Builders of indoor and park-flying model aircraft weighing a few tens of grams need a very small linear servo that pulls a control surface directly through a straight wire rod. Every tenth of a gram counts, and so does battery current, so the servo must hold a deflected surface without drawing power for it. We are a hobby brand. The servo will be made for us under contract, sold loose in a bag and screwed into the model by the customer, who will not repair it.

This order is for the left-hand version. Seen from the end away from the lead, the rod connection lies left of the centreline.

It flies in dry weather, in damp or dusty air at 0 to 40 °C. No sealing against rain is asked for. A surface may jam in a crash while the receiver still commands movement.

| Need | Target or limit |
|---|---|
| Volume | 50,000 a year |
| Stroke | 7.4 mm |
| Thrust at the rod, both ways, at 5 V | 1.57 N (160 gf) rated, 2 N briefly |
| Full stroke, no load, 5 V | 0.19 s |
| Drive power, stalled at 5 V | 1.25 W |
| Holding | rated thrust, drive switched off |
| Jammed surface | survives 10 s at 5 V in 40 °C air |
| Supply and signal | 3.7 to 5.0 V; pulse of 1 to 2 ms at 50 Hz |
| Mass without lead and plug | 1.5 g |
| Size without lead | 24 long, 17 wide, 13 mm high; 8.5 mm high apart from the rod connection |
| Mounting | four 1.4 mm holes on 15.8 x 12 mm, on pads 1.5 mm high |
| Rod | 0.5 mm wire, two or more heights, able to lead out at either end |
| Lead | three wires, about 100 mm, three-pole crimp plug at 1.25 mm pitch |

---

**Holding without current**

The holding requirement settles the mechanism first. A rack and pinion, or a magnet in a coil, gives a direct pull, but the surface pushes it back as soon as the current stops. A fine lead screw doesn't let it. I take M1.4 x 0.3: its lead angle is atan(0.3 / (π × 1.15)) = 4.7°, while greased flanks with a friction of 0.12 have a friction angle of about 7.9°. A 0.5 mm pitch would be faster, but its lead angle of about 8.4° no longer locks in the thread alone.

The screw could stand in line with the motor. A coreless motor of 4 x 12 mm is 11.9 mm long with its cap. The shortest guide needs 7.4 mm of stroke, 0.7 mm of overtravel, a 2.8 mm nut and two 1 mm walls, together 12.9 mm. That makes 24.8 mm before any gearing, and the limit is 24. So the motor lies beside the screw, 4.3 mm away, and one spur stage joins them at the front.

**Force through a tall arm**

The rod must clear the body and needs a choice of heights, so its highest hole is 8.8 mm above the board and 6.3 mm above the screw. A 2.8 mm nut alone would take that moment as 1.57 × 6.3 / 2.8 = 3.5 N on each end of its thread. I give the slider two cheeks 4.8 mm long, which run between low rails and the roof of a metal cover. With about 4.5 mm of effective length, 1.57 N at the top hole puts 1.57 × 6.3 / 4.5 = 2.2 N on each end of the cheeks. Their friction adds 2 × 0.12 × 2.2 = 0.5 N, so the nut has to push 2.1 N.

The thread then needs 2.1 × 0.575 × tan 12.6° = 0.27 mN·m, and the thrust face up to 0.23, together 0.5 mN·m. The motor stalls at 0.31 mN·m, so a one-to-one stage would fail. With 9 and 34 teeth the ratio is 3.78, and after some 15 % mesh loss the screw gets 1.0 mN·m at 5 V and 0.74 at 3.7 V. A jammed servo therefore pushes about 1.57 × 1.0 / 0.5 = 3.1 N at the rod and 4.2 N at the nut. The other way it bears on a smaller thrust face, which rubs less: 1.0 / (0.575 × tan 12.6° + 0.12 × 0.63) = 4.9 N at the nut and 3.7 N at the rod. I size the load path for that.

For speed, friction should pull the motor down from 38,000 to about 29,500 rpm. That gives 29,500 / 60 × 9 / 34 × 0.3 = 39 mm/s.

The arm is 2.8 x 1.0 mm at its root. Jammed, it sees 3.7 × 4.75 / (1.0 × 2.8² / 6) = 13 MPa, about 14 with its rounded edges, which is easy for PA6. The cover's roof takes 3.7 × 6.3 / 4.5 = 5.2 N from the cheeks. Each side takes half of it, about 0.5 mm from its wall. If 2 mm of length shares that, the 0.15 mm aluminium sheet bends at 2.6 × 0.5 / (2 × 0.15² / 6), about 170 MPa. In 5052-H34, which typically yields at about 215 MPa, that leaves a modest margin.

**No room in the mass for a case**

A plain box of 18 x 12 x 6 mm with 0.5 mm walls would weigh 792 mm² × 0.5 mm × 1.05 mg/mm³ = 0.42 g, over a quarter of the allowance. I leave it out. The circuit board becomes the chassis: 0.6 mm FR4 with four ears at the mounting holes. Its underside carries the controller and the motor bridge within 1.05 mm, so they fit between the pads. Its top carries a printed carbon strip and a silver collector, which a bronze wiper under the slider bridges. Counting motor turns would need no wiper, but would lose the position whenever the battery is unplugged.

One acetal frame holds both axes, the rails and the stops. The motor sits in a cage of open hoops with a 3.96 mm bore, which spring onto the 4 mm can. Its 2.5 mm nose goes tightly into a 2.48 mm hole that is reamed in one jig with the screw's bearings, so that jig sets the gears' centre distance. The pinion, 2.36 mm at its largest, passes the same hole. Acetal grows away from a hot can, so a drop of UV-curing adhesive also bonds the can's bare rear to the board.

The gear is 7.04 mm across and reaches 1.02 mm below the board's top. It therefore turns in front of the board's end, with 0.4 mm between them. Its top, 7.7 mm above the lowest chips, sets the body's height.

**Materials and making**

At 50,000 a year, moulds suit the plastic pieces and progressive dies the sheet; the board is etched, printed and routed in a panel. Frame and gear are acetal, which hardly swells. Slider and pinion are PA6, so that no plastic runs on its own kind. The cover is folded from 5052-H34 aluminium sheet, for its mass, and the wiper is stamped from 0.05 mm phosphor bronze. The screw is turned from 303 bar and its thrust collar from brass.

The screw's flange bears on the front wall and the collar on the rear one. The collar is pressed up to a turned step, so the lathe sets the 0.15 mm end play and not the assembler. Warmth and damp take about 0.07 mm of that from the acetal frame.

I buy the motor, four thread-forming screws of 0.8 x 2.2 mm, the plug, grease and adhesive. The lead's three wires are soldered into the board behind the motor, and a bead of adhesive takes their bending off the solder. Two fine wires run from the motor's cap to the board.

**Putting it together**

The wiper is staked under the slider, which drops into the frame. The screw, with its gear on, goes through the front wall, turns through the nut and enters the rear wall. The collar follows, then grease. The cover goes on over the arm, and its four tabs are folded under the rails while the frame's underside is still open. The motor with its pinion slides in from behind; the pinion's chamfered teeth find the gear. Two pegs locate the board, and four screws from below hold it. Lead and adhesive come last. The folded tabs and the bonded motor make this a servo to replace, not repair.

**Check against the brief**

- Volume: met in the choice of processes.
- Stroke: met. The controller keeps to 7.4 mm, and the hard stops lie 0.35 mm beyond each end.
- Thrust: 1.57 N and 2 N are met by calculation at every hole, with at least 3.1 N at stall. The motor's 0.31 mN·m is optimistic. A plain winding may give only 0.20, which leaves about 2 N and no margin at the peak. To be tested on the first motors; if they give so little, they need a stronger magnet.
- Speed: open. 7.4 / 39 = 0.19 s by estimate, with nothing in hand for starting and slowing down; to be tested. If it is slower, the motor needs a faster winding.
- Drive power: met only at the nominal winding, 5² / 20 = 1.25 W. At 0 °C copper resists 8 % less and takes 1.36 W, so the controller must cap the current at 0.25 A.
- Holding: met by calculation; to be tested under vibration.
- Jam: to be tested. One second at stall warms 0.08 g of copper by at most 1.25 / (0.08 × 0.385) = 41 K; then the controller cuts back to 0.2 W. Nine more seconds add at most 58 K, which makes 139 °C from 40 °C air. The motor's maker must allow that, or the cut must go deeper.
- Rated thrust itself loses about 0.13² × 20 = 0.3 W in the coil, so it suits short moves and not continuous work.
- Supply and signal: undecided until controller and bridge are named, with ratings for 3.7 to 5.0 V and the 1 to 2 ms pulse; to be tested at 3.7 V.
- Mass: not proven, as the estimate leaves only 0.01 g for solder and the motor's wires. Motor 0.64, screw with gear and collar 0.23, bare board 0.23, frame 0.17, cover 0.05 and small pieces 0.11 make 1.43 g. The electronic parts, some 0.06 g, bring it to 1.49 g. A steel cover would weigh 0.16 g and take the servo to about 1.6 g; aluminium saves 0.16 × (1 − 2.7 / 7.9) = 0.11 g of that. A complete servo is to be weighed (a 0.5 mm board would save 0.04 g), and the cover's strength at the 170 MPa of a jam, its folds and its wear under the cheeks are to be tested.
- Size: met, 21.4 x 14.9 x 11.7 mm, and 7.7 mm high without the arm. On the pads that makes 12.1 and 8.1 mm, within 13 and 8.5.
- Mounting: met, 1.4 mm holes on 15.8 x 12 mm.
- Rod: met with three 0.6 mm holes 1.55 mm apart. The upper two serve both ends. From the lowest, a straight rod can lead only rearward, because the gear stands in front of it.
- Lead and plug: met, three wires of about 100 mm and three poles at 1.25 mm pitch.
- Left hand: met, the arm stands 2.2 mm left of the centreline.
- Air: the slider's 0.08 mm guide play leaves room for swelling in damp. Slot and gears are open, so dust life is to be tested, as is the stiffer grease at 0 °C.

Two more weak spots stay open. End play, thread play and tilt add up to about 0.15 + 0.03 + 0.22 = 0.4 mm of free movement at the top hole, and the wiper sees only the slider's foot. The lowest hole is steadier. The buyer must say whether that will do. And the hard stops have no buffers, so only the controller keeps the slider off them at speed. The force of such a blow is to be worked out, and buffers added if the frame can't take it.

design.py (build123d, millimetres) builds the pieces and their assembly, and ends with product, the parts list, where each made piece names the folder of its shop programs. Its other words: bodies: what moves as one, the first standing still; joins: how the copies of a body hold; joints: a tree, each at 0 in the pose drawn; flexible: thin and springy; stops: copies that meet at the end of a range; couples: gears, screws, belts and cables; cables: drawn only; order: each copy with the way it comes from, and how far; show: about six seconds of the product at work; stands: false if it is held, hung or bolted down; mounted: what a wall, door or bench holds; set: formed after fitting; in_place: wound, tied or threaded where it sits; yearly: how many are made in a year; spec: the ratings, loads, sizes and flows of such a product; lead: screwed in along its way; drives: what moves each axis; tools: tool points with their payload.

FILE: design.py
"""Ultra-micro linear servo, 1.5 g, left-hand version: a coreless motor, one spur stage and a lead screw on a circuit board."""
import math

from build123d import *


# X runs along the lead screw toward the gears. Heights count from the top of the board, which lies at DECK.
BOARD_T = 0.6
CHIP_ROOM = 1.05  # chips and screw heads under the board
DECK = CHIP_ROOM + BOARD_T

# Board
BOARD_L, BOARD_W = 17.4, 11.1
MOUNT_X, MOUNT_Y, MOUNT_D = 15.8, 12, 1.4  # mounting holes
EAR, EAR_CHAMFER, EAR_ROOT_R = 2.9, 0.5, 0.6
EAR_SHOULDER = 0.9  # the ear's end leaves the board's end so far from the hole, toward the middle
WIRE_HOLE_D = 0.4
CABLE_PADS = [(-6.4, 0.95), (-6.4, 2.1), (-6.4, 3.25)]  # plus, minus, signal
MOTOR_PADS = [(-5.3, 1.5), (-5.3, 2.7)]
BEAD_W, BEAD_L, BEAD_H = 1.6, 3.8, 0.6  # adhesive round the three wires takes their bending off the solder

# Axes
SCREW_Y, SCREW_Z = -2.2, 2.5
MODULE, PINION_TEETH, GEAR_TEETH = 0.2, 9, 34
CENTRES = MODULE * (PINION_TEETH + GEAR_TEETH) / 2
CENTRES_DIP = 4  # the motor lies so many degrees below the screw
MOTOR_Y = SCREW_Y + CENTRES * math.cos(math.radians(CENTRES_DIP))
MOTOR_Z = SCREW_Z - CENTRES * math.sin(math.radians(CENTRES_DIP))
MID_X = 0.7  # middle of the channel and of the stroke
STROKE = 7.4
OVERTRAVEL = 0.35  # from each end of the commanded stroke to its hard stop
REACH = STROKE / 2 + OVERTRAVEL

# Cover
COVER_T, COVER_BEND_R = 0.15, 0.3
CHANNEL_L, CHANNEL_W, CHANNEL_H = 15.1, 4.4, 4.35
ROOF_Z = CHANNEL_H - COVER_T  # its underside, which lies on the end walls
END_WALL = 1
COVER_GAP = 0.1  # to the end walls, the posts, the keys and the cage
COVER_LIFT = 0.15  # its lower edges stay clear of the board's tracks
TONGUE_W = 2.9
SLOT_L, SLOT_W = 14.1, 1.5
NOTCH_L, NOTCH_H = 6.2, 1.35
COVER_CORNER_R = 0.2
TAB, TAB_R = 0.6, 0.15  # once the cover is on, the lower edges of both walls are folded in under the rails
BLANK_H = ROOF_Z - COVER_LIFT + math.pi / 2 * (TAB_R + COVER_T / 2) + TAB - 2 * TAB_R  # the cover's height before that

# Frame
REAR_X, FRONT_X = MID_X - CHANNEL_L / 2, MID_X + CHANNEL_L / 2
DRAFT = 0.55
POST_PROUD, POST_R, EDGE_R = 0.1, 0.45, 0.15
RAIL_GAP = 2.5  # between the rails
RAILS_W = CHANNEL_W - 2 * COVER_T
RAIL_H = NOTCH_H - COVER_GAP
RAMP_W, RAMP_H = 0.15, 0.25  # leads the cover's walls past the rails
TAB_ROOM = COVER_LIFT + COVER_T  # under the rails
KEY_W = 0.8
STOP_W, STOP_H = 2, 1.6
REAR_BORE, FRONT_BORE = 1, 1.5  # reamed in one jig with the hole for the motor's nose
LEAD_IN, DRILL_POINT = 0.1, 118
FOOT_AT, FOOT_D, FOOT_H, FOOT_R = (-6.8, -4.25), 1, 0.6, 0.3
PEGS = [FOOT_AT, (7.7, -0.3)]
PEG_D, PEG_L, PEG_HOLE_D = 0.6, 0.5, 0.7
CAGE_X = 0.35
CAGE_D = 5.4
WINDOWS = [(1.3, 3.45), (4.35, 6.8)]  # from and to along X
RIB_W, FAR_WINDOW_W, WINDOW_R = 0.9, 1, 0.25
HOOP_END_Z = 3.6  # the hoops end above the motor's widest line, clear of the cover
CAGE_SLOT_W = 2.2  # the cage is open toward the board
CUP_T, CUP_R = 0.6, 0.25
CUP_HOLE_D = 2.48  # passes the pinion, and holds the motor's nose at the gears' centre distance
CAGE_BORE = 3.96  # without draft: the open hoops spring and grip the can
LUG_D, LUG_H, LUG_R = 1.6, 2.2, 0.75
LUG_SCREWS = [(1.4, 4.65), (5.4, 4.65)]
STOP_SCREWS = [(MID_X + side * 6.2, SCREW_Y) for side in (-1, 1)]
FRAME_SCREWS = STOP_SCREWS + LUG_SCREWS

# Frame screws, thread-forming
FIX_D, FIX_PITCH, FIX_L = 0.8, 0.2, 2.2  # two diameters in the frame
FIX_HEAD_D, FIX_HEAD_H = 1.5, 0.4
PILOT_D, PILOT_DEPTH, FIX_HOLE_D = 0.64, 1.8, 1
PILOTS = [(STOP_SCREWS, STOP_H), (LUG_SCREWS, PILOT_DEPTH)]  # right through the stop blocks, blind in the lugs

# Lead screw, M1.4 x 0.3-6g, right-handed. Its pitch diameter is 1.15, the tapped nut's 1.205 at the least.
THREAD_D, PITCH = 1.4, 0.3
CREST_D, ROOT_D, THREAD_ROOT_W, THREAD_ANGLE = 1.38, 0.98, 0.05, 60
BEARING_PLAY = 0.04
SEAT_D, COLLAR_SEAT_D = 1, 0.79  # the gear's seat is knurled; the collar's is plain, 0.02 tight in its reamed bore
END_PLAY = 0.15  # between the screw's flange and its step; 35 K of warmth and damp air take 0.07 of it
THRUST_D, THRUST_L = 2, 0.4  # the flange that bears on the front wall
RELIEF_W = 0.5
SCREW_TIP_X, SCREW_TIP_CHAMFER = 11.25, 0.15
TIP_CHAMFER = 0.1
COLLAR_D, COLLAR_L, COLLAR_BORE = 2.1, 1.4, 0.77
COLLAR_FACE_D, COLLAR_LEAD_IN = 1.5, 0.04  # only this much of the collar bears on the rear wall
STEP_X = REAR_X - END_PLAY / 2  # the collar is pressed up to it
COLLAR_X = STEP_X - COLLAR_L
THRUST_X = FRONT_X + END_PLAY / 2
SHOULDER_X = THRUST_X + THRUST_L  # the gear is pressed up to it
THREAD_X = REAR_X + END_WALL + 2 * END_PLAY
JOURNAL_X = FRONT_X - END_WALL

# Gears
PRESSURE_ANGLE, SHIFT, BACKLASH = 20, 0.4, 0.04
GEAR_W, GEAR_BORE = 0.8, 0.99  # the knurl holds it, so the hub is stretched by only 1 %
BACK_HUB_D, BACK_HUB_L = 2.4, 0.4
GEAR_X = SHOULDER_X + BACK_HUB_L
HUB_D, HUB_TIP_D, HUB_L, HUB_R = 1.9, 1.5, 0.7, 0.25
PINION_X, PINION_W, PINION_BORE, PINION_ADDENDUM = 8.4, 2.35, 0.59, 0.9
SHROUD_D, SHROUD_L = 2.36, 0.3  # the plain ring behind the pinion's teeth
TOOTH_LEAD_IN = 0.25

# Slider
SLIDER_L, SLIDER_W, NUT_TOP = 2.8, 3.8, 4.05
NUT_MOUTH_D, NUT_MOUTH_L = 1.6, 0.35  # at both ends: leads the screw in and holds the grease; the thread between is short, so that it never takes the tilt
CHEEK_L, CHEEK_T, CHEEK_R, CHEEK_END_R = 4.8, 0.6, 0.3, 0.15  # the cheeks run between rails and roof and take the horn's moment
GUIDE_PLAY = 0.08  # damp air swells the cheeks by 0.04 at the most
SHOE_Z, CHEEK_TOP = RAIL_H + GUIDE_PLAY / 2, ROOF_Z - GUIDE_PLAY / 2
KEEL_W, KEEL_Z = 1, 0.95  # backs only the wiper's tongue, so that cross bar and arms spring freely
HORN_T, HORN_W, HORN_TIP_R, HORN_TOP, HORN_EDGE_R = 1, 2.8, 1, 10, 0.2
LINK_D, LINK_Z, LINK_PITCH, LINK_COUNT = 0.6, 5.7, 1.55, 3  # a straight rod in the lowest hole leads rearward; from the others it also clears the gear
STAKE_X = [-0.1, 0.8]
STAKE_D, STAKE_HEAD_D, STAKE_HEAD_H = 0.5, 0.8, 0.3

# Wiper and the strips that it reads
WIPER_T, WIPER_W, WIPER_BEND_R = 0.05, 2.2, 0.3
WIPER_X = -1.35  # its rear edge on the slider
WIPER_BAR, WIPER_ROOT = 0.45, 0.55  # the cross bar, and the flat length before the arms bend down
WIPER_TONGUE_W, WIPER_TONGUE_L, WIPER_HOLE_D = KEEL_W, 2.7, 0.6
WIPER_ROOT_R = 0.09  # between cross bar, tongue and arms
ARM_W, FINGER_SLIT, FINGER_X = 0.4, 0.12, 1.2
ARM_ANGLE, TIP_ANGLE, TIP_L = 27, 25, 0.2
ARM_PRELOAD = 9  # degrees further down when free: 0.25 of travel, 17 mN on each arm
STRIP_Y, STRIP_W, STRIP_L, STRIP_T = (WIPER_W - ARM_W) / 2, 0.9, 2 * REACH + 0.6, 0.04
ARM_L = (KEEL_Z - STRIP_T - WIPER_T - (2 * WIPER_BEND_R + WIPER_T) * (1 - math.cos(math.radians(ARM_ANGLE)))) / math.sin(math.radians(ARM_ANGLE))
END_PAD_L = 0.4  # the carbon laps half over a pad at each end
CONTACT_X = WIPER_X + WIPER_ROOT + (2 * WIPER_BEND_R + WIPER_T) * math.sin(math.radians(ARM_ANGLE)) + ARM_L * math.cos(math.radians(ARM_ANGLE))

# Motor: coreless, 4 x 12. Depths count back from the front face of the can.
MOTOR_D, MOTOR_L, CAN_T = 4, 11.7, 0.2
VOLTS, MOTOR_OHMS, MOTOR_RPM = 5, 20, 38000
FREE_SPEED = MOTOR_RPM / 60 * PINION_TEETH / GEAR_TEETH * PITCH  # of the slider
MOTOR_X = FRONT_X - CUP_T
NOSE_D, NOSE_L = 2.5, 0.55
SHAFT_D, SHAFT_OUT = 0.6, 4.4
KNURL_D, KNURL_L, KNURL_RIDGES = 0.66, 1.5, 8  # under the pinion
DIMPLE_D, DIMPLE_DEPTH, DIMPLE_AT = 0.8, 0.15, 11.3
SLEEVE_D, SLEEVE_BORE, SLEEVE_END = 1.4, 1.1, 8.4
BUSH_L, BUSH_PLAY, ROTOR_PLAY = 0.8, 0.03, 0.05
MAGNET_D, MAGNET_AT, MAGNET_L = 2.7, 0.8, 7.2
COIL_D, COIL_BORE, COIL_AT, COIL_END = 3.4, 2.9, 0.6, 9.1
FLANGE_T, COMMUTATOR_D, COMMUTATOR_END = 0.6, 1.2, 10.8
CAP_AT, CAP_FLOOR, CAP_BORE, CAP_PROUD = 9.8, 11, 2.8, 0.2
ANVIL_HOLE_D = 0.5  # in the cap: a pin backs the shaft while the pinion is pressed on
BRUSH_T, BRUSH_W, BRUSH_AT = 0.05, 0.5, 10.3
LEAD_D, LEAD_SPAN, LEAD_DROP = 0.3, 1.2, 0.9
SPOT_X, SPOT_Y = -2.2, MOTOR_Y + 1.1  # under the can's bare rear, on the side that is open to needle and lamp
SPOT_L, SPOT_W, SPOT_H = 2.6, 1.6, 1  # adhesive between can and board keeps a hot motor from turning or backing out of its cage

# Plug: three poles at 1.25 pitch, to the sizes of a Molex PicoBlade 51021-0300 housing
PLUG_PITCH, PLUG_POLES = 1.25, 3
PLUG_W, PLUG_H, PLUG_L = 4.3, 3.2, 3.95
PLUG_FLANGE_W, PLUG_FLANGE_L = 5.5, 0.8
PLUG_KEY_W, PLUG_KEY_H = 0.35, 0.7
MOUTH_W, MOUTH_H, MOUTH_L = 0.42, 0.95, 0.25
CELL_W, CELL_H = 0.9, 1.5
CONTACT_L, CONTACT_T = 3.2, 0.15
PLUG_AT, PLUG_TURN = (8.7, 12.15, 4.1), (44, 4, 9)

# Lead, coiled as it is packed
WIRE_D = 0.75
COIL_START, COIL_HEADING, COIL_DIP, LOOP_R = (-6.9, 6.15, 4.3), 37.5, 3.5, 2.2
LOOP_PHASE = 45  # the first half turn begins so many degrees behind the top
# each half turn: where it begins along the coil, the distance from wire to wire there, and how far it bows along the coil
HALF_TURNS = [(-0.4, 1.15, 0.1), (2.2, 0.8, 0), (3.2, 0.78, 0), (4.6, 0.78, 0), (5.6, 0.78, 0.1), (6.9, 0.78, 0), (8.6, 0.8, 0.1),
              (9.4, 0.8, 0), (11.5, 0.82, -0.2), (13.2, 0.85, -0.4), (14.9, 1, 0.2), (15.9, 1.15, -0.2), (18.6, 1.15, 0.6), (18.5, 1.15, 0)]
DENT, DENT_DIP = 2.55, 17  # the plug presses the last loop in, so far and so many degrees downward
DENT_AT, DENT_W = 11, 0.75  # in half turns
HALF_TURN_STEPS = 3

ABOVE = (Align.CENTER, Align.CENTER, Align.MIN)
BELOW = (Align.CENTER, Align.CENTER, Align.MAX)


def across(x):
    """The plane across the servo at x: sketch x is Y, sketch y is Z."""
    return Plane.YZ.offset(x)


def board_outline():
    ear_x, ear_y = MOUNT_X / 2, MOUNT_Y / 2
    inner, outer, tip = ear_x - EAR / 2, ear_x + EAR / 2, ear_y + EAR / 2
    roots = [(BOARD_L / 2, ear_y - EAR_SHOULDER), (inner, BOARD_W / 2)]
    with BuildSketch() as outline:
        Polygon((0, 0), (BOARD_L / 2, 0), roots[0], (outer, BOARD_W / 2), (outer, tip - EAR_CHAMFER), (outer - EAR_CHAMFER, tip),
                (inner + EAR_CHAMFER, tip), (inner, tip - EAR_CHAMFER), roots[1], (0, BOARD_W / 2), align=None)
        fillet([outline.vertices().sort_by_distance((*root, 0))[0] for root in roots], EAR_ROOT_R)
        mirror(about=Plane.YZ)
        mirror(about=Plane.XZ)
    return outline.sketch


def make_board():
    """The chassis. Its top carries the printed carbon strip and the silvered collector, its underside the circuit."""
    with BuildPart() as board:
        extrude(board_outline(), amount=BOARD_T)
        with GridLocations(MOUNT_X, MOUNT_Y, 2, 2):
            Hole(MOUNT_D / 2)
        for places, d in ((FRAME_SCREWS, FIX_HOLE_D), (PEGS, PEG_HOLE_D), (CABLE_PADS + MOTOR_PADS, WIRE_HOLE_D)):
            with Locations(*places):
                Hole(d / 2)
    return board.part


def make_strip():
    """A film of cured ink on the board, between its pads: carbon for the divider, silver for the collector."""
    with BuildPart() as strip:
        Box(STRIP_L, STRIP_W, STRIP_T, align=ABOVE)
    return strip.part


def motor_bore():
    """The motor's seat, with its lead-in, and the lead-in to the hole for its nose."""
    seat, nose = CAGE_BORE / 2, CUP_HOLE_D / 2
    with BuildPart() as bore:
        with BuildSketch(Plane.XY.offset(MOTOR_Z)):
            with Locations((0, MOTOR_Y)):
                Polygon((CAGE_X, 0), (MOTOR_X + LEAD_IN, 0), (MOTOR_X + LEAD_IN, nose), (MOTOR_X, nose + LEAD_IN), (MOTOR_X, seat),
                        (CAGE_X + 3 * LEAD_IN, seat), (CAGE_X, seat + LEAD_IN), align=None)
        revolve(axis=Axis((0, MOTOR_Y, MOTOR_Z), (1, 0, 0)))
    return bore.part


def pilot(depth):
    """The cored hole for a frame screw, with its lead-in."""
    with BuildPart() as hole:
        Cylinder(PILOT_D / 2, depth, align=ABOVE)
        Cone(PILOT_D / 2 + LEAD_IN, PILOT_D / 2, 2 * LEAD_IN, align=ABOVE)
    return hole.part


def make_frame():
    """End walls, rails and motor cage in one moulding."""
    cover_side = SCREW_Y + CHANNEL_W / 2 + COVER_GAP
    key_l = NOTCH_L - 2 * COVER_GAP
    with BuildPart() as frame:
        # cage: a tube with rounded rims, and windows with rounded edges on both sides of its top rib
        with BuildSketch(across(CAGE_X)):
            with Locations((MOTOR_Y, MOTOR_Z)):
                Circle(CAGE_D / 2)
        extrude(amount=FRONT_X - CAGE_X)
        fillet(frame.edges().filter_by(GeomType.CIRCLE), CUP_R)
        with BuildSketch(Plane.XY.offset(MOTOR_Z + CAGE_D / 10)):
            for start, end in WINDOWS:
                with Locations((start, MOTOR_Y - RIB_W / 2)):
                    RectangleRounded(end - start, CAGE_D / 2, WINDOW_R, align=(Align.MIN, Align.MAX))
                with Locations((start, MOTOR_Y + RIB_W / 2)):
                    RectangleRounded(end - start, FAR_WINDOW_W, WINDOW_R, align=(Align.MIN, Align.MIN))
        extrude(amount=CAGE_D / 2, mode=Mode.SUBTRACT)
        tube = frame.faces().filter_by(GeomType.CYLINDER).sort_by(SortBy.AREA)[-1]
        fillet([edge for rim in tube.inner_wires() for edge in rim.edges() if edge.center().Z > MOTOR_Z + CAGE_D / 8], EDGE_R)
        # its flat sole, with a straight back wall as far as the front cup
        split(bisect_by=Plane.XY)
        with Locations((CAGE_X, MOTOR_Y, 0)):
            Box(FRONT_X - CAGE_X, CAGE_D / 2, MOTOR_Z, align=(Align.MIN, Align.MAX, Align.MIN))
            Box(WINDOWS[-1][1] - CAGE_X, CAGE_D / 2, MOTOR_Z, align=Align.MIN)
        # two screw lugs behind the cage
        with BuildPart() as lugs:
            with Locations(*LUG_SCREWS):
                Cylinder(LUG_D / 2, LUG_H, align=ABOVE)
            fillet(lugs.edges().group_by(Axis.Z)[-1], LUG_R)
        # room for the cover's far wall, and the opening toward the board
        with BuildSketch(across(CAGE_X)):
            with Locations((cover_side, 0)):
                Rectangle(CAGE_D, CAGE_D, align=(Align.MAX, Align.MIN))
            with Locations((MOTOR_Y, RAIL_H)):
                Rectangle(CAGE_D, HOOP_END_Z - RAIL_H, align=(Align.MAX, Align.MIN))
        extrude(amount=JOURNAL_X - CAGE_X, mode=Mode.SUBTRACT)
        with BuildSketch():
            with Locations((CAGE_X, MOTOR_Y)):
                Rectangle(MOTOR_X - CAGE_X, CAGE_SLOT_W, align=(Align.MIN, Align.CENTER))
            with Locations((JOURNAL_X, MOTOR_Y)):
                Rectangle(JOURNAL_X - MID_X - key_l / 2, CAGE_D, align=(Align.MAX, Align.MAX))
        extrude(amount=RAIL_H, mode=Mode.SUBTRACT)
        # end walls, each with two rounded posts between which the cover's tongue lies
        with BuildPart() as walls:
            with BuildSketch(across(REAR_X), across(JOURNAL_X)) as wall:
                with Locations((SCREW_Y, 0)):
                    Trapezoid(CHANNEL_W, CHANNEL_H + POST_PROUD, 90 - DRAFT, align=(Align.CENTER, Align.MIN))
                fillet(wall.vertices().group_by(Axis.Y)[-1], POST_R)
            extrude(amount=END_WALL)
            ends = walls.faces().filter_by(Axis.X).sort_by(Axis.X)
            fillet([edge for end in (ends[0], ends[-1]) for edge in end.edges() if edge.center().Z > 0], EDGE_R)
            with Locations((MID_X, SCREW_Y, ROOF_Z)):
                Box(CHANNEL_L, TONGUE_W + 2 * COVER_GAP, CHANNEL_H, align=ABOVE, mode=Mode.SUBTRACT)
        # rails with a ramp above and room for the cover's tabs below, and the keys that fill its notches
        with BuildSketch(across(MID_X)) as rails:
            with Locations((SCREW_Y, TAB_ROOM)):
                Rectangle(RAILS_W, RAIL_H - TAB_ROOM - RAMP_H, align=(Align.CENTER, Align.MIN))
            fillet(rails.vertices().group_by(Axis.Y)[0], TAB_R)
            with Locations((SCREW_Y, RAIL_H)):
                Trapezoid(RAILS_W, RAMP_H, math.degrees(math.atan2(RAMP_H, RAMP_W)), align=(Align.CENTER, Align.MAX))
            with Locations((SCREW_Y, 0)):
                Rectangle(RAIL_GAP, CHANNEL_H, mode=Mode.SUBTRACT)
        extrude(amount=CHANNEL_L / 2 - END_WALL, both=True)
        with BuildSketch():
            with Locations((MID_X, SCREW_Y)):
                with GridLocations(0, CHANNEL_W - KEY_W, 1, 2):
                    Rectangle(key_l, KEY_W)
            with Locations((MID_X + key_l / 2, cover_side)):
                Rectangle(MID_X + key_l / 2 - CAGE_X, 2 * COVER_GAP, align=(Align.MAX, Align.MAX))
        extrude(amount=RAIL_H)
        # the blocks at both ends stop the slider and take two screws
        stop_l = CHANNEL_L / 2 - END_WALL - REACH - SLIDER_L / 2
        with Locations((MID_X, SCREW_Y)):
            with GridLocations(CHANNEL_L - 2 * END_WALL - stop_l, 0, 2, 1):
                Box(stop_l, RAIL_GAP, RAIL_H, align=ABOVE)
                Box(stop_l, STOP_W, STOP_H, align=ABOVE)
        with BuildPart() as foot:
            with Locations(FOOT_AT):
                Cylinder(FOOT_D / 2, FOOT_H, align=ABOVE)
            fillet(foot.edges().group_by(Axis.Z)[-1], FOOT_R)
        with Locations(*PEGS):
            Cylinder(PEG_D / 2, PEG_L, align=BELOW)
        chamfer(frame.edges().group_by(Axis.Z)[0], LEAD_IN)
        # bores; the screw comes in from the front
        add(motor_bore(), mode=Mode.SUBTRACT)
        with Locations(across(FRONT_X).location * Location((MOTOR_Y, MOTOR_Z))):
            Hole(CUP_HOLE_D / 2, CUP_T)
        for x, d, angle in ((FRONT_X, FRONT_BORE, 90), (REAR_X + END_WALL, REAR_BORE, DRILL_POINT)):
            with Locations(across(x).location * Location((SCREW_Y, SCREW_Z))):
                CounterSinkHole(d / 2, d / 2 + LEAD_IN, END_WALL, angle)
        for places, depth in PILOTS:
            with Locations(*places):
                add(pilot(depth), mode=Mode.SUBTRACT)
    return frame.part


def make_cover(folded=True):
    """A folded channel; z = 0 is its top face. As stamped, its walls run straight on where the tabs will be."""
    wall_l, depth = CHANNEL_L - 2 * END_WALL - 2 * COVER_GAP, CHANNEL_H - COVER_LIFT
    with BuildPart() as cover:
        with BuildSketch(Plane.YZ) as section:
            Rectangle(CHANNEL_W, depth if folded else 2 * depth, align=(Align.CENTER, Align.MAX))
            fillet(section.vertices().group_by(Axis.Y)[-1], COVER_BEND_R + COVER_T)
            fillet(section.vertices().group_by(Axis.Y)[0], TAB_R + COVER_T)
            offset(amount=-COVER_T, mode=Mode.SUBTRACT)
            if folded:
                with Locations((0, -depth)):
                    Rectangle(RAILS_W - 2 * TAB, 4 * COVER_T, mode=Mode.SUBTRACT)
            else:
                with Locations((0, -BLANK_H)):
                    Rectangle(2 * CHANNEL_W, 2 * depth, align=(Align.CENTER, Align.MAX), mode=Mode.SUBTRACT)
        extrude(amount=wall_l / 2, both=True)
        with BuildSketch():
            Rectangle(CHANNEL_L, TONGUE_W)
        extrude(amount=-COVER_T)
        roots = [edge for edge in cover.edges().filter_by(Axis.Z) if abs(abs(edge.center().Y) - TONGUE_W / 2) < 1e-6]
        fillet([edge for edge in roots if abs(edge.center().X) < CHANNEL_L / 2 - COVER_GAP], COVER_CORNER_R)
        with BuildSketch():
            RectangleRounded(SLOT_L, SLOT_W, COVER_CORNER_R)
        extrude(amount=-COVER_T, mode=Mode.SUBTRACT)
        with BuildSketch(Plane.XZ):
            with Locations((0, -CHANNEL_H)):
                RectangleRounded(NOTCH_L, 2 * NOTCH_H, COVER_CORNER_R)
        extrude(amount=CHANNEL_W, both=True, mode=Mode.SUBTRACT)
    return cover.part


def make_lead_screw():
    """Along z, with z equal to the servo's X."""
    seat, stub = SEAT_D / 2, COLLAR_SEAT_D / 2  # the knurl is drawn smooth
    crest, root, flange = CREST_D / 2, ROOT_D / 2, THRUST_D / 2
    rear, front = (REAR_BORE - BEARING_PLAY) / 2, (FRONT_BORE - BEARING_PLAY) / 2
    thread_end = JOURNAL_X - RELIEF_W
    with BuildPart() as screw:
        with BuildSketch(Plane.XZ):
            Polygon((0, COLLAR_X), (stub - TIP_CHAMFER, COLLAR_X), (stub, COLLAR_X + TIP_CHAMFER), (stub, STEP_X), (rear, STEP_X),
                    (rear, THREAD_X), (crest, THREAD_X + crest - rear), (crest, thread_end), (seat, thread_end), (seat, JOURNAL_X),
                    (front, JOURNAL_X), (front, THRUST_X), (flange, THRUST_X), (flange, SHOULDER_X), (seat, SHOULDER_X),
                    (seat, SCREW_TIP_X - SCREW_TIP_CHAMFER), (seat - SCREW_TIP_CHAMFER, SCREW_TIP_X), (0, SCREW_TIP_X), align=None)
        revolve(axis=Axis.Z)
        with BuildPart(mode=Mode.PRIVATE) as turn:
            beyond = crest + THREAD_ROOT_W / 4
            mouth = THREAD_ROOT_W / 2 + (beyond - root) * math.tan(math.radians(THREAD_ANGLE / 2))
            with BuildLine() as helix:
                Helix(PITCH, PITCH, crest)
            with BuildSketch(Plane.XZ):
                Polygon((root, -THREAD_ROOT_W / 2), (beyond, -mouth), (beyond, mouth), (root, THREAD_ROOT_W / 2), align=None)
            sweep(path=helix.line, is_frenet=True)
        turns = math.ceil((thread_end - THREAD_X) / PITCH) + 1
        with Locations(*[(0, 0, THREAD_X - PITCH / 2 + k * PITCH) for k in range(turns)]):
            add(turn.part, mode=Mode.SUBTRACT)
    return screw.part


def make_collar():
    """The thrust face is on top."""
    rim, bore = COLLAR_D / 2, COLLAR_BORE / 2
    with BuildPart() as collar:
        with BuildSketch(Plane.XZ):
            Polygon((bore, 0), (rim - TIP_CHAMFER, 0), (rim, TIP_CHAMFER), (rim, COLLAR_L - TIP_CHAMFER), (COLLAR_FACE_D / 2, COLLAR_L),
                    (bore + COLLAR_LEAD_IN, COLLAR_L), (bore, COLLAR_L - COLLAR_LEAD_IN), align=None)
        revolve(axis=Axis.Z)
    return collar.part


def toothed(teeth, shift, addendum=1.0):
    """The outline of an involute spur gear, with round roots and a tooth on +x."""
    alpha = math.radians(PRESSURE_ANGLE)
    pitch_r = MODULE * teeth / 2
    base_r, tip_r, root_r = pitch_r * math.cos(alpha), pitch_r + MODULE * (addendum + shift), pitch_r - MODULE * (1.25 - shift)
    thickness = MODULE * (math.pi / 2 + 2 * shift * math.tan(alpha)) - BACKLASH / 2

    def flank(r, side, turn):
        roll = math.acos(min(base_r / r, 1))
        angle = turn + side * (thickness / (2 * pitch_r) + math.tan(alpha) - alpha - math.tan(roll) + roll)
        return r * math.cos(angle), r * math.sin(angle)

    step = 2 * math.pi / teeth
    radii = [base_r + (tip_r - base_r) * f for f in (0, 0.15, 0.4, 0.7, 1)]
    with BuildSketch() as outline:
        with BuildLine():
            for turn in (k * step for k in range(teeth)):
                for side in (-1, 1):
                    Spline(*[flank(r, side, turn) for r in radii])
                RadiusArc(flank(tip_r, -1, turn), flank(tip_r, 1, turn), -tip_r)
                root = (root_r * math.cos(turn + step / 2), root_r * math.sin(turn + step / 2))
                ThreePointArc(flank(base_r, 1, turn), root, flank(base_r, -1, turn + step))
        make_face()
    return outline.sketch


def make_gear():
    """z = 0 is the rear face of the teeth."""
    with BuildPart() as gear:
        extrude(toothed(GEAR_TEETH, -SHIFT), amount=GEAR_W)
        Cylinder(BACK_HUB_D / 2, BACK_HUB_L, align=BELOW)
        with Locations((0, 0, GEAR_W)):
            Cone(HUB_D / 2, HUB_TIP_D / 2, HUB_L, align=ABOVE)
        hub_roots = [edge for edge in gear.edges().filter_by(GeomType.CIRCLE) if edge.is_closed and -1e-6 < edge.arc_center.Z < GEAR_W + 1e-6]
        fillet(hub_roots, HUB_R)
        with Locations(Location((0, 0, -BACK_HUB_L), (180, 0, 0))):
            CounterSinkHole(GEAR_BORE / 2, GEAR_BORE / 2 + LEAD_IN, counter_sink_angle=90)
    return gear.part


def make_pinion():
    """z = 0 is the rear face. The teeth are chamfered in front, so that they find the gear as the motor goes in."""
    with BuildPart() as pinion:
        Cylinder(SHROUD_D / 2, PINION_W, align=ABOVE)
        chamfer(pinion.edges().group_by(Axis.Z)[-1], TOOTH_LEAD_IN)
        extrude(toothed(PINION_TEETH, SHIFT, PINION_ADDENDUM), amount=PINION_W, mode=Mode.INTERSECT)
        Cylinder(SHROUD_D / 2, SHROUD_L, align=ABOVE)
        with Locations(Rotation(180, 0, 0)):
            CounterSinkHole(PINION_BORE / 2, PINION_BORE / 2 + LEAD_IN, counter_sink_angle=90)
    return pinion.part


def make_slider(staked=True):
    """Nut, cheeks and horn; the origin lies on the board under its middle. As moulded, its two pegs are still straight."""
    with BuildPart() as slider:
        # horn, drafted toward its tip
        with BuildSketch(Plane.XZ):
            with BuildLine():
                tip_z = HORN_TOP - HORN_TIP_R
                flanks = Polyline((-HORN_TIP_R, tip_z), (-HORN_W / 2, NUT_TOP), (HORN_W / 2, NUT_TOP), (HORN_TIP_R, tip_z))
                TangentArc(flanks @ 1, flanks @ 0, tangent=flanks % 1)
            make_face()
        extrude(amount=HORN_T, both=True)
        with BuildSketch(Plane.YZ):
            with Locations((0, NUT_TOP)):
                Trapezoid(HORN_T, HORN_TOP, 90 - DRAFT, align=(Align.CENTER, Align.MIN))
        extrude(amount=HORN_W, both=True, mode=Mode.INTERSECT)
        fillet([edge for edge in slider.edges() if edge.center().Z > LINK_Z and abs(edge.center().Y) > HORN_T / 4], HORN_EDGE_R)
        with Locations(Plane.XZ):
            with Locations(*[(0, LINK_Z + k * LINK_PITCH) for k in range(LINK_COUNT)]):
                Hole(LINK_D / 2)
        # cheeks, rounded to run under the cover's bends and led in at their ends
        with BuildPart():
            with BuildSketch(Plane.YZ) as section:
                with Locations((0, SHOE_Z)):
                    Rectangle(SLIDER_W, CHEEK_TOP - SHOE_Z, align=(Align.CENTER, Align.MIN))
                fillet(section.vertices().group_by(Axis.Y)[-1], CHEEK_R)
                Rectangle(SLIDER_W - 2 * CHEEK_T, 2 * CHANNEL_H, mode=Mode.SUBTRACT)
            extrude(amount=CHEEK_L, both=True)
            with BuildSketch(Plane.XZ):
                with Locations((0, SHOE_Z)):
                    RectangleRounded(CHEEK_L, CHEEK_TOP - SHOE_Z, CHEEK_END_R, align=(Align.CENTER, Align.MIN))
            extrude(amount=SLIDER_W, both=True, mode=Mode.INTERSECT)
        # nut and keel
        with BuildSketch(Plane.YZ):
            for width, low, high in ((KEEL_W, KEEL_Z, SHOE_Z), (SLIDER_W - 2 * CHEEK_T, SHOE_Z, NUT_TOP)):
                with Locations((0, low)):
                    Rectangle(width, high - low, align=(Align.CENTER, Align.MIN))
        extrude(amount=SLIDER_L / 2, both=True)
        with Locations(*[Location((side * SLIDER_L / 2, 0, SCREW_Z), (0, side * 90, 0)) for side in (-1, 1)]):
            CounterBoreHole(THREAD_D / 2, NUT_MOUTH_D / 2, NUT_MOUTH_L, SLIDER_L / 2)
        with Locations(*[(x, 0, KEEL_Z) for x in STAKE_X]):
            if staked:
                Cylinder(STAKE_D / 2, WIPER_T, align=BELOW)
                with Locations((0, 0, -WIPER_T)):
                    Cylinder(STAKE_HEAD_D / 2, STAKE_HEAD_H, align=BELOW)
            else:
                Cylinder(STAKE_D / 2, WIPER_T + STAKE_HEAD_H * (STAKE_HEAD_D / STAKE_D) ** 2, align=BELOW)
    return slider.part


def make_grease():
    """The surplus, which gathers in the thread's relief."""
    with BuildPart() as grease:  # the films on thread, bearings, thrust faces and guide aren't drawn
        Cylinder(CREST_D / 2, RELIEF_W, align=BELOW)
        Hole(SEAT_D / 2)
    return grease.part


def make_wiper():
    """A cross bar with a flat tongue, and two arms of two fingers each; the origin is the middle of its rear edge, on top."""
    middle_r = WIPER_BEND_R + WIPER_T / 2
    with BuildPart() as wiper:
        with BuildSketch(Plane.XZ):
            with BuildLine():
                root = Line((0, -WIPER_T / 2), (WIPER_ROOT, -WIPER_T / 2))
                knee = JernArc(root @ 1, root % 1, middle_r, -ARM_ANGLE)
                arm = Line(knee @ 1, knee @ 1 + (knee % 1) * ARM_L)
                heel = JernArc(arm @ 1, arm % 1, middle_r, ARM_ANGLE + TIP_ANGLE)
                Line(heel @ 1, heel @ 1 + (heel % 1) * TIP_L)
            trace(line_width=WIPER_T)
        extrude(amount=WIPER_W / 2, both=True)
        with BuildSketch():
            with Locations((WIPER_BAR, 0)):
                Rectangle(SLIDER_L, WIPER_W - 2 * ARM_W, align=(Align.MIN, Align.CENTER))
            with Locations((FINGER_X, -STRIP_Y), (FINGER_X, STRIP_Y)):
                Rectangle(SLIDER_L, FINGER_SLIT, align=(Align.MIN, Align.CENTER))
        extrude(amount=-2 * KEEL_Z, mode=Mode.SUBTRACT)
        with BuildSketch():
            with Locations((WIPER_BAR, 0)):
                Rectangle(WIPER_TONGUE_L - WIPER_BAR, WIPER_TONGUE_W, align=(Align.MIN, Align.CENTER))
        extrude(amount=-WIPER_T)
        fillet([edge for edge in wiper.edges().filter_by(Axis.Z) if abs(edge.center().X - WIPER_BAR) < 1e-6], WIPER_ROOT_R)
        with Locations(*[(x - WIPER_X, 0) for x in STAKE_X]):
            Hole(WIPER_HOLE_D / 2)
    return wiper.part


def make_wire_bead():
    with BuildPart() as bead:
        with BuildSketch():
            with Locations(CABLE_PADS[1]):
                SlotOverall(BEAD_L, BEAD_W, rotation=90)
        extrude(amount=BEAD_H)
        fillet(bead.edges().group_by(Axis.Z)[-1], BEAD_H / 2)
        with Locations(*CABLE_PADS):
            Hole(WIRE_D / 2)
    return bead.part


def make_motor_bead():
    with BuildPart() as bead:
        with BuildSketch():
            with Locations((SPOT_X, SPOT_Y)):
                SlotOverall(SPOT_L, SPOT_W)
        extrude(amount=SPOT_H)
        with BuildSketch(across(SPOT_X)):
            with Locations((MOTOR_Y, MOTOR_Z)):
                Circle(MOTOR_D / 2)
        extrude(amount=SPOT_L, both=True, mode=Mode.SUBTRACT)
    return bead.part


def make_frame_screw():
    with BuildPart() as screw:  # the thread is listed, not drawn
        Cylinder(FIX_HEAD_D / 2, FIX_HEAD_H, align=ABOVE)
        fillet(screw.edges().group_by(Axis.Z)[-1], FIX_HEAD_H / 2)
        with BuildSketch(Plane.XY.offset(FIX_HEAD_H)):
            with PolarLocations(0, 2, angular_range=180):
                Rectangle(FIX_HEAD_D * 0.6, FIX_PITCH)
        extrude(amount=-FIX_HEAD_H * 0.7, mode=Mode.SUBTRACT)
        Cylinder(FIX_D / 2, FIX_L, align=BELOW)
        chamfer(screw.edges().group_by(Axis.Z)[0], FIX_PITCH * 0.7)
    return screw.part


# The motor is bought as one unit. Its pieces stand along z, with the front face of the can at z = 0.
def ring(d, bore, start, end):
    """A tube between two depths behind the motor's front face."""
    with BuildPart() as tube:
        with BuildSketch(Plane.XY.offset(-end)):
            Circle(d / 2)
            Circle(bore / 2, mode=Mode.SUBTRACT)
        extrude(amount=end - start)
    return tube.part


def make_motor_can():
    with BuildPart() as can:
        Cylinder(MOTOR_D / 2, MOTOR_L, align=BELOW)
        fillet(can.edges().group_by(Axis.Z)[-1], 1.5 * CAN_T)
        Cylinder(NOSE_D / 2, NOSE_L, align=ABOVE)
        fillet(can.edges().group_by(Axis.Z)[-1], LEAD_IN)
        with Locations((0, 0, -CAN_T)):
            Cylinder(MOTOR_D / 2 - CAN_T, MOTOR_L, align=BELOW, mode=Mode.SUBTRACT)
        Hole(SLEEVE_D / 2)
        # dimples that lock the end cap
        with Locations((0, 0, -DIMPLE_AT)):
            with PolarLocations(MOTOR_D / 2 + DIMPLE_D * 0.75 - DIMPLE_DEPTH, 2):
                Sphere(DIMPLE_D * 0.75, mode=Mode.SUBTRACT)
    return can.part


def make_motor_sleeve():
    with BuildPart() as sleeve:
        add(ring(SLEEVE_D, SLEEVE_BORE, -NOSE_L, SLEEVE_END))
    return sleeve.part


def make_motor_bush():
    with BuildPart() as bush:
        add(ring(SLEEVE_BORE, SHAFT_D + BUSH_PLAY, 0, BUSH_L))
    return bush.part


def make_motor_magnet():
    with BuildPart() as magnet:
        add(ring(MAGNET_D, SLEEVE_D, MAGNET_AT, MAGNET_AT + MAGNET_L))
    return magnet.part


def make_motor_coil():
    with BuildPart() as coil:
        add(ring(COIL_D, COIL_BORE, COIL_AT, COIL_END))
    return coil.part


def make_motor_commutator():
    with BuildPart() as commutator:
        add(ring(COIL_BORE, SHAFT_D, COIL_END - FLANGE_T, COIL_END))
        add(ring(COMMUTATOR_D, SHAFT_D, COIL_END, COMMUTATOR_END))
        with Locations((0, 0, -COIL_END)):
            with PolarLocations(COMMUTATOR_D / 2, 3):
                Box(2 * BRUSH_T, BRUSH_T, COMMUTATOR_END - COIL_END, align=BELOW, mode=Mode.SUBTRACT)
    return commutator.part


def make_motor_shaft():
    with BuildPart() as shaft:
        with Locations((0, 0, SHAFT_OUT)):
            Cylinder(SHAFT_D / 2, SHAFT_OUT + CAP_FLOOR - ROTOR_PLAY, align=BELOW)
        fillet(shaft.edges().filter_by(GeomType.CIRCLE), SHAFT_D / 4)
        with BuildSketch(Plane.XY.offset(PINION_X + PINION_W / 2 - MOTOR_X)):
            with PolarLocations(SHAFT_D / 2 - (KNURL_D - SHAFT_D) / 2, KNURL_RIDGES):
                RegularPolygon(KNURL_D - SHAFT_D, 4)
        extrude(amount=KNURL_L / 2, both=True)
    return shaft.part


def make_motor_cap():
    with BuildPart() as cap:
        with Locations((0, 0, -CAP_AT)):
            Cylinder(MOTOR_D / 2 - CAN_T, MOTOR_L - CAP_AT, align=BELOW)
            Hole(CAP_BORE / 2, CAP_FLOOR - CAP_AT)
        with Locations((0, 0, -MOTOR_L)):
            Cylinder(MOTOR_D / 2 - CAN_T / 4, CAP_PROUD, align=BELOW)
        fillet(cap.edges().group_by(Axis.Z)[0], 0.75 * CAP_PROUD)
        Hole(ANVIL_HOLE_D / 2)
    return cap.part


def make_motor_brush():
    """A leaf from the wall of the cap to the commutator."""
    with BuildPart() as brush:
        with BuildSketch(Plane.XY.offset(-BRUSH_AT)):
            with Locations((-COMMUTATOR_D / 4, COMMUTATOR_D / 2)):
                Rectangle(CAP_BORE, BRUSH_T, align=(Align.MIN, Align.MIN))
            Circle(CAP_BORE / 2, mode=Mode.INTERSECT)
        extrude(amount=BRUSH_W / 2, both=True)
    return brush.part


def make_plug_housing():
    """The mating face lies at z = 0, the wires enter from -z."""
    with BuildPart() as plug:
        Box(PLUG_W, PLUG_H, PLUG_L, align=BELOW)
        with Locations(*[(side * PLUG_W / 2, (PLUG_H - PLUG_KEY_H) / 2) for side in (-1, 1)]):
            Box(2 * PLUG_KEY_W, PLUG_KEY_H, PLUG_L - PLUG_FLANGE_L, align=BELOW, mode=Mode.SUBTRACT)
        with Locations((0, 0, -PLUG_L)):
            Box(PLUG_FLANGE_W, PLUG_H, PLUG_FLANGE_L, align=ABOVE)
        with GridLocations(PLUG_PITCH, 0, PLUG_POLES, 1):
            Box(MOUTH_W, MOUTH_H, MOUTH_L, align=BELOW, mode=Mode.SUBTRACT)
            with Locations((0, 0, -MOUTH_L)):
                Box(CELL_W, CELL_H, PLUG_L, align=BELOW, mode=Mode.SUBTRACT)
        chamfer(plug.faces().sort_by(Axis.Z)[-1].edges(), LEAD_IN)
    return plug.part


def make_plug_contact():
    """A forked socket with a crimp barrel behind it."""
    with BuildPart() as contact:
        Box(CELL_W, CELL_H, CONTACT_L, align=BELOW)
        Box(CONTACT_T, CELL_H - 2 * CONTACT_T, CONTACT_L / 2, align=BELOW, mode=Mode.SUBTRACT)
        with Locations((0, 0, -CONTACT_L)):
            Cylinder(WIRE_D / 2, CONTACT_L / 3, align=ABOVE, mode=Mode.SUBTRACT)
    return contact.part


def on_screw(x, turn=0):
    return Location((x, SCREW_Y, DECK + SCREW_Z), (0, 90, turn))


def on_motor(x=MOTOR_X, turn=0):
    return Location((x, MOTOR_Y, DECK + MOTOR_Z), (0, 90, turn))


MESH = 90 - CENTRES_DIP  # the line of centres, as the gears see it
PLUG = Location(PLUG_AT, PLUG_TURN)
POLES = [(k - 1) * PLUG_PITCH for k in range(PLUG_POLES)]


def coiled_wire(k):
    """Wire k of the lead (0 red, 1 black, 2 white): up from its hole in the board, round the coil, into its contact."""
    coil = Location(COIL_START) * Rotation(0, 0, COIL_HEADING) * Rotation(0, COIL_DIP, 0)
    places = [along + (k - 1) * spread for along, spread, _ in HALF_TURNS]

    def spot(half_turns):
        n = min(int(half_turns), len(places) - 2)
        part = half_turns - n
        along = places[n] + (places[n + 1] - places[n]) * part + HALF_TURNS[n][2] * math.sin(math.pi * part) if part >= 0 else places[0] + part
        angle = math.radians(LOOP_PHASE + 180 * half_turns)
        dent = Vector(0, DENT, 0).rotate(Axis.X, -DENT_DIP) * math.exp(-((half_turns - DENT_AT) / DENT_W) ** 2)
        return (coil * Location(Vector(along, LOOP_R * math.sin(angle), LOOP_R * math.cos(angle)) + dent)).position

    step = 1 / HALF_TURN_STEPS
    stations = [n * step for n in range(-1, HALF_TURN_STEPS * (len(places) - 1))]
    points = [((*CABLE_PADS[k], DECK), (0, 0, 1))]
    points += [(spot(at), (spot(at + step / 2) - spot(at - step / 2)).normalized()) for at in stations]
    points.append(((PLUG * Location((POLES[k], 0, -MOUTH_L - CONTACT_L))).position, Plane(PLUG).z_dir))
    return [["frame", [round(v, 3) for v in at], [round(v, 3) for v in way]] for at, way in points]


def motor_lead(k):
    start = (MOTOR_X - MOTOR_L - CAP_PROUD, MOTOR_Y + (k - 0.5) * LEAD_SPAN, DECK + MOTOR_Z - LEAD_DROP)
    return [["frame", list(start), [-1, 0, 0]], ["frame", [*MOTOR_PADS[k], DECK], [0, 0, -1]]]

if __name__ == "__main__":
    frame_screw, bush, brush, contact = make_frame_screw(), make_motor_bush(), make_motor_brush(), make_plug_contact()
    assembly = Compound(children=[
        Location((0, 0, CHIP_ROOM)) * make_board(),  # Board-1
        Location((MID_X + CONTACT_X, SCREW_Y + STRIP_Y, DECK)) * make_strip(),  # Carbon strip-1
        Location((MID_X + CONTACT_X, SCREW_Y - STRIP_Y, DECK)) * make_strip(),  # Collector strip-1
        Location((0, 0, DECK)) * make_frame(),  # Frame-1
        Location((MID_X, SCREW_Y, DECK + CHANNEL_H)) * make_cover(),  # Cover-1
        *[Location((x, y, CHIP_ROOM), (180, 0, 0)) * frame_screw for x, y in FRAME_SCREWS],  # Frame screw
        on_screw(0) * make_lead_screw(),  # Lead screw-1
        on_screw(COLLAR_X) * make_collar(),  # Collar-1
        on_screw(JOURNAL_X) * make_grease(),  # Grease-1
        on_screw(GEAR_X, MESH + 180 / GEAR_TEETH) * make_gear(),  # Gear-1
        on_motor(PINION_X, MESH + 180) * make_pinion(),  # Pinion-1
        Location((MID_X, SCREW_Y, DECK)) * make_slider(),  # Slider-1
        Location((MID_X + WIPER_X, SCREW_Y, DECK + KEEL_Z)) * make_wiper(),  # Wiper-1
        on_motor() * make_motor_can(),  # Motor can-1
        on_motor() * make_motor_sleeve(),  # Motor sleeve-1
        *[on_motor(MOTOR_X - depth) * bush for depth in (-NOSE_L, SLEEVE_END - BUSH_L)],  # Motor bush
        on_motor() * make_motor_magnet(),  # Motor magnet-1
        on_motor() * make_motor_cap(),  # Motor cap-1
        *[on_motor(turn=turn) * brush for turn in (0, 180)],  # Motor brush
        on_motor() * make_motor_shaft(),  # Motor shaft-1
        on_motor() * make_motor_commutator(),  # Motor commutator-1
        on_motor() * make_motor_coil(),  # Motor coil-1
        Location((0, 0, DECK)) * make_wire_bead(),  # Wire bead-1
        Location((0, 0, DECK)) * make_motor_bead(),  # Motor bead-1
        PLUG * make_plug_housing(),  # Plug housing-1
        *[PLUG * Location((x, 0, -MOUTH_L)) * contact for x in POLES],  # Plug contact
    ])

MOTOR = f"coreless motor 4 x 12, knurled shaft 0.6, {VOLTS} V, {MOTOR_OHMS} ohm, {VOLTS / MOTOR_OHMS} A and 0.31 mN m stalled, {MOTOR_RPM} rpm, clockwise seen from the shaft with plus on the red lead"
CONNECTOR = "crimp plug, 3 poles, 1.25 pitch, 1 A"
ADHESIVE = {"bought": "UV-curing adhesive, one drop", "material": "acrylate resin", "finish": "clear"}
STATOR = ["Motor can-1", "Motor sleeve-1", "Motor bush-1", "Motor bush-2", "Motor magnet-1", "Motor cap-1", "Motor brush-1", "Motor brush-2"]
ROTOR = ["Motor shaft-1", "Motor commutator-1", "Motor coil-1"]
PLUG_PARTS = ["Plug housing-1", *[f"Plug contact-{k + 1}" for k in range(PLUG_POLES)]]
SCREWS = [f"Frame screw-{k + 1}" for k in range(len(FRAME_SCREWS))]
STRIPS = ["Carbon strip-1", "Collector strip-1"]
# The stalled motor gives the screw 1.0 mN m at 5 V and 0.74 at 3.7 V. With the grease's friction of 0.12, the rated thrust in the top link hole
# is 2.1 N at the nut and asks 0.5 mN m (0.45 in the lowest hole), the peak 0.65. The lead angle of 4.7 degrees locks the screw.
# The stroke's time is for 5 V and no load, as servos are rated; under the rated thrust it takes 0.3 s, with 0.3 W lost in the coil.
THRUST, STROKE_SECONDS = 1.57, 0.19
TOP_LINK = [MID_X, SCREW_Y, DECK + LINK_Z + (LINK_COUNT - 1) * LINK_PITCH]

product = {
    "name": "Linear micro servo, 1.5 g, left-hand",
    "yearly": 50000,
    "pieces": {
        "Board": {"folder": "board", "material": "FR4", "finish": "#2a2a5c plastic"},
        # The inks are bought; the two films are printed on the board and cured there
        "Carbon strip": {"bought": "carbon resistor ink, screen-printed and cured, 5 kohm", "material": "carbon-filled resin", "finish": "black paint", "grams": 0.0005},
        "Collector strip": {"bought": "silver conductor ink, screen-printed and cured", "material": "silver-filled resin", "finish": "silver", "grams": 0.001},
        "Frame": {"folder": "frame", "material": "acetal (POM)", "finish": "#e4e4da plastic"},
        "Cover": {"folder": "cover", "material": "aluminium 5052-H34", "finish": "aluminium", "set": True},
        "Lead screw": {"folder": "lead_screw", "material": "stainless steel 303", "finish": "stainless steel"},
        "Collar": {"folder": "collar", "material": "brass C360", "finish": "nickel"},
        "Gear": {"folder": "gear", "material": "acetal (POM)", "finish": "#e8ebe8 plastic"},
        "Pinion": {"folder": "pinion", "material": "PA6", "finish": "#e8ebe8 plastic"},
        "Slider": {"folder": "slider", "material": "PA6", "finish": "#e8ebe8 plastic", "set": True,
                   "threads": [{"male": False, "d": THREAD_D, "pitch": PITCH, "from": [-SLIDER_L / 2, 0, SCREW_Z], "to": [SLIDER_L / 2, 0, SCREW_Z]}]},
        "Wiper": {"folder": "wiper", "material": "phosphor bronze", "finish": "gold", "flexible": True},
        "Grease": {"bought": "synthetic PTFE grease for plastics, NLGI 1: on thread, bearings, thrust faces, teeth, rails and roof", "material": "grease", "finish": "clear", "grams": 0.002},
        "Frame screw": {"bought": "thread-forming micro screw 0.8 x 2.2, pan head, cross recess", "material": "steel", "finish": "nickel", "grams": 0.012,
                        "threads": [{"male": True, "d": FIX_D, "pitch": -FIX_PITCH, "from": [0, 0, 0], "to": [0, 0, -FIX_L]}]},
        "Motor can": {"bought": MOTOR, "material": "steel, nickel plated", "finish": "nickel", "grams": 0.23},
        "Motor sleeve": {"bought": MOTOR, "material": "brass", "finish": "brass", "grams": 0.04},
        "Motor bush": {"bought": MOTOR, "material": "sintered bronze", "finish": "bronze", "grams": 0.003},
        "Motor magnet": {"bought": MOTOR, "material": "NdFeB", "finish": "nickel", "grams": 0.22},
        "Motor cap": {"bought": MOTOR, "material": "PA6", "finish": "#e6dcb4 plastic", "grams": 0.02},
        "Motor brush": {"bought": MOTOR, "material": "silver-palladium", "finish": "silver", "grams": 0.0004, "flexible": True},
        "Motor shaft": {"bought": MOTOR, "material": "stainless steel", "finish": "stainless steel", "grams": 0.034},
        "Motor commutator": {"bought": MOTOR, "material": "silver segments on plastic", "finish": "silver", "grams": 0.01},
        "Motor coil": {"bought": MOTOR, "material": "enamelled copper", "finish": "copper", "grams": 0.08},
        "Wire bead": {**ADHESIVE, "grams": 0.003},
        "Motor bead": {**ADHESIVE, "grams": 0.002},
        "Plug housing": {"bought": CONNECTOR, "material": "PA6", "finish": "#efefef plastic", "grams": 0.035},
        "Plug contact": {"bought": CONNECTOR, "material": "phosphor bronze, tinned", "finish": "tin", "grams": 0.008},
    },
    "bodies": {
        "frame": ["Board-1", *STRIPS, "Frame-1", "Cover-1", *SCREWS, *STATOR, "Wire bead-1", "Motor bead-1", *PLUG_PARTS],  # the plug hangs free on its lead
        "rotor": [*ROTOR, "Pinion-1"],
        "screw": ["Lead screw-1", "Gear-1", "Collar-1", "Grease-1"],
        "slider": ["Slider-1", "Wiper-1"],
    },
    "joins": [
        *[[strip, "Board-1", "glue"] for strip in STRIPS],  # no glue is added, the ink's own resin bonds as it cures
        ["Wire bead-1", "Board-1", "glue"],
        ["Cover-1", "Frame-1", "stake"],
        ["Motor can-1", "Frame-1", "press"],
        *[["Motor bead-1", part, "glue"] for part in ("Motor can-1", "Board-1")],
        ["Pinion-1", "Motor shaft-1", "press"],
        ["Gear-1", "Lead screw-1", "press"],
        ["Collar-1", "Lead screw-1", "press"],
        ["Slider-1", "Wiper-1", "stake"],
    ],
    "joints": [
        {"name": "stroke", "type": "slide", "on": "frame", "moves": "slider", "at": [MID_X, SCREW_Y, DECK + SCREW_Z], "axis": [1, 0, 0], "range": [-REACH, REACH]},
        {"name": "screw", "type": "hinge", "on": "frame", "moves": "screw", "at": [FRONT_X, SCREW_Y, DECK + SCREW_Z], "axis": [1, 0, 0]},
        {"name": "motor", "type": "hinge", "on": "frame", "moves": "rotor", "at": [MOTOR_X, MOTOR_Y, DECK + MOTOR_Z], "axis": [1, 0, 0]},
    ],
    "stops": [{"joint": "stroke", "at": side * REACH, "between": ["Slider-1", "Frame-1"]} for side in (-1, 1)],
    "couples": [
        {"follows": "screw", "drive": "stroke", "ratio": -360 / PITCH, "between": ["Lead screw-1", "Slider-1"]},
        {"follows": "motor", "drive": "screw", "ratio": -GEAR_TEETH / PINION_TEETH, "between": ["Pinion-1", "Gear-1"]},
    ],
    "drives": [{"joint": "stroke", "by": ["Motor can-1", "Motor shaft-1"], "rated": THRUST, "peak": 2, "speed": round(STROKE / STROKE_SECONDS), "brake": False}],
    "tools": [{"on": "Slider-1", "at": TOP_LINK, "payload_kg": 0.16}],
    # One rail: 3.7 to 5 V from the receiver, 0.25 A at stall, by the red and black wires to J1; the white wire brings the pulse to the controller U1.
    # The bridge U2 (1.8 A) drives the motor through J2 and the two fine leads, red on J2.1 and blue on J2.2; plus on the blue one
    # brings the slider toward the gears. The carbon strip lies across the rail, with its plus end toward the gears, and the wiper
    # carries its voltage by the collector to U1's analogue input. U1's program, which goes with the board, keeps the goal within STROKE
    # as the wiper reads it, slows the slider before the goal, so that it never runs into a stop, and cuts the motor back to 0.2 W when it is hot.
    # There is no brake and no stop circuit: the screw locks itself.
    "cables": [
        *[{"d": WIRE_D, "finish": colour, "through": coiled_wire(k)} for k, colour in enumerate(("#c8322d plastic", "black plastic", "white plastic"))],
        *[{"d": LEAD_D, "finish": colour, "through": motor_lead(k)} for k, colour in enumerate(("red plastic", "blue plastic"))],
    ],
    "order": [
        {"put": ["Frame-1"]},
        {"group": "nut", "steps": [{"put": ["Slider-1"]}, {"put": ["Wiper-1"], "from": [0, 0, -1], "travel": 2}]},
        {"put": ["@nut"], "from": [0, 0, 1], "travel": 6},
        {"group": "spindle", "steps": [{"put": ["Lead screw-1"]}, {"put": ["Gear-1"], "from": [1, 0, 0], "travel": 4}]},
        {"put": ["@spindle"], "from": [1, 0, 0], "travel": 18, "lead": PITCH, "at": [FRONT_X, SCREW_Y, DECK + SCREW_Z]},
        {"put": ["Collar-1"], "from": [-1, 0, 0], "travel": 3},
        {"put": ["Grease-1"], "in_place": "poured"},
        {"put": ["Cover-1"], "from": [0, 0, 1], "travel": 12},
        {"group": "motor", "steps": [{"put": STATOR + ROTOR}, {"put": ["Pinion-1"], "from": [1, 0, 0], "travel": 5}]},
        {"put": ["@motor"], "from": [-1, 0, 0], "travel": 20},
        {"group": "chassis", "steps": [{"put": ["Board-1"]}, {"put": STRIPS, "from": [0, 0, 1], "travel": 2}]},  # printed through a screen
        {"put": ["@chassis"], "from": [0, 0, -1], "travel": 4},
        {"put": SCREWS, "from": [0, 0, -1], "travel": 4},
        {"put": PLUG_PARTS, "from": [0, 0, 1], "travel": 10},  # comes crimped on its lead, which is soldered in with the motor's
        {"put": ["Wire bead-1"], "in_place": "poured"},
        {"put": ["Motor bead-1"], "in_place": "poured"},
    ],
    "show": [
        {"move": {"stroke": STROKE / 2}, "seconds": 1.2},
        {"move": {"stroke": -STROKE / 2}, "seconds": 2},
        {"move": {"stroke": 1.5}, "seconds": 1.5},
        {"move": {"stroke": 0}, "seconds": 1},
    ],
    "stands": False,
    "mounted": ["Board-1"],
    "spec": {
        "size": [21.4, None, None], "grams": 1.5, "volts": VOLTS, "watts": VOLTS ** 2 / MOTOR_OHMS,
        "loads": [{"on": "Slider-1", "newtons": THRUST, "way": [side, 0, 0], "at": TOP_LINK} for side in (-1, 1)],
        "work": [{"drive": "stroke", "by": "motor", "out": "stroke", "travel": STROKE, "newtons": THRUST, "rated": 2}],
    },
}
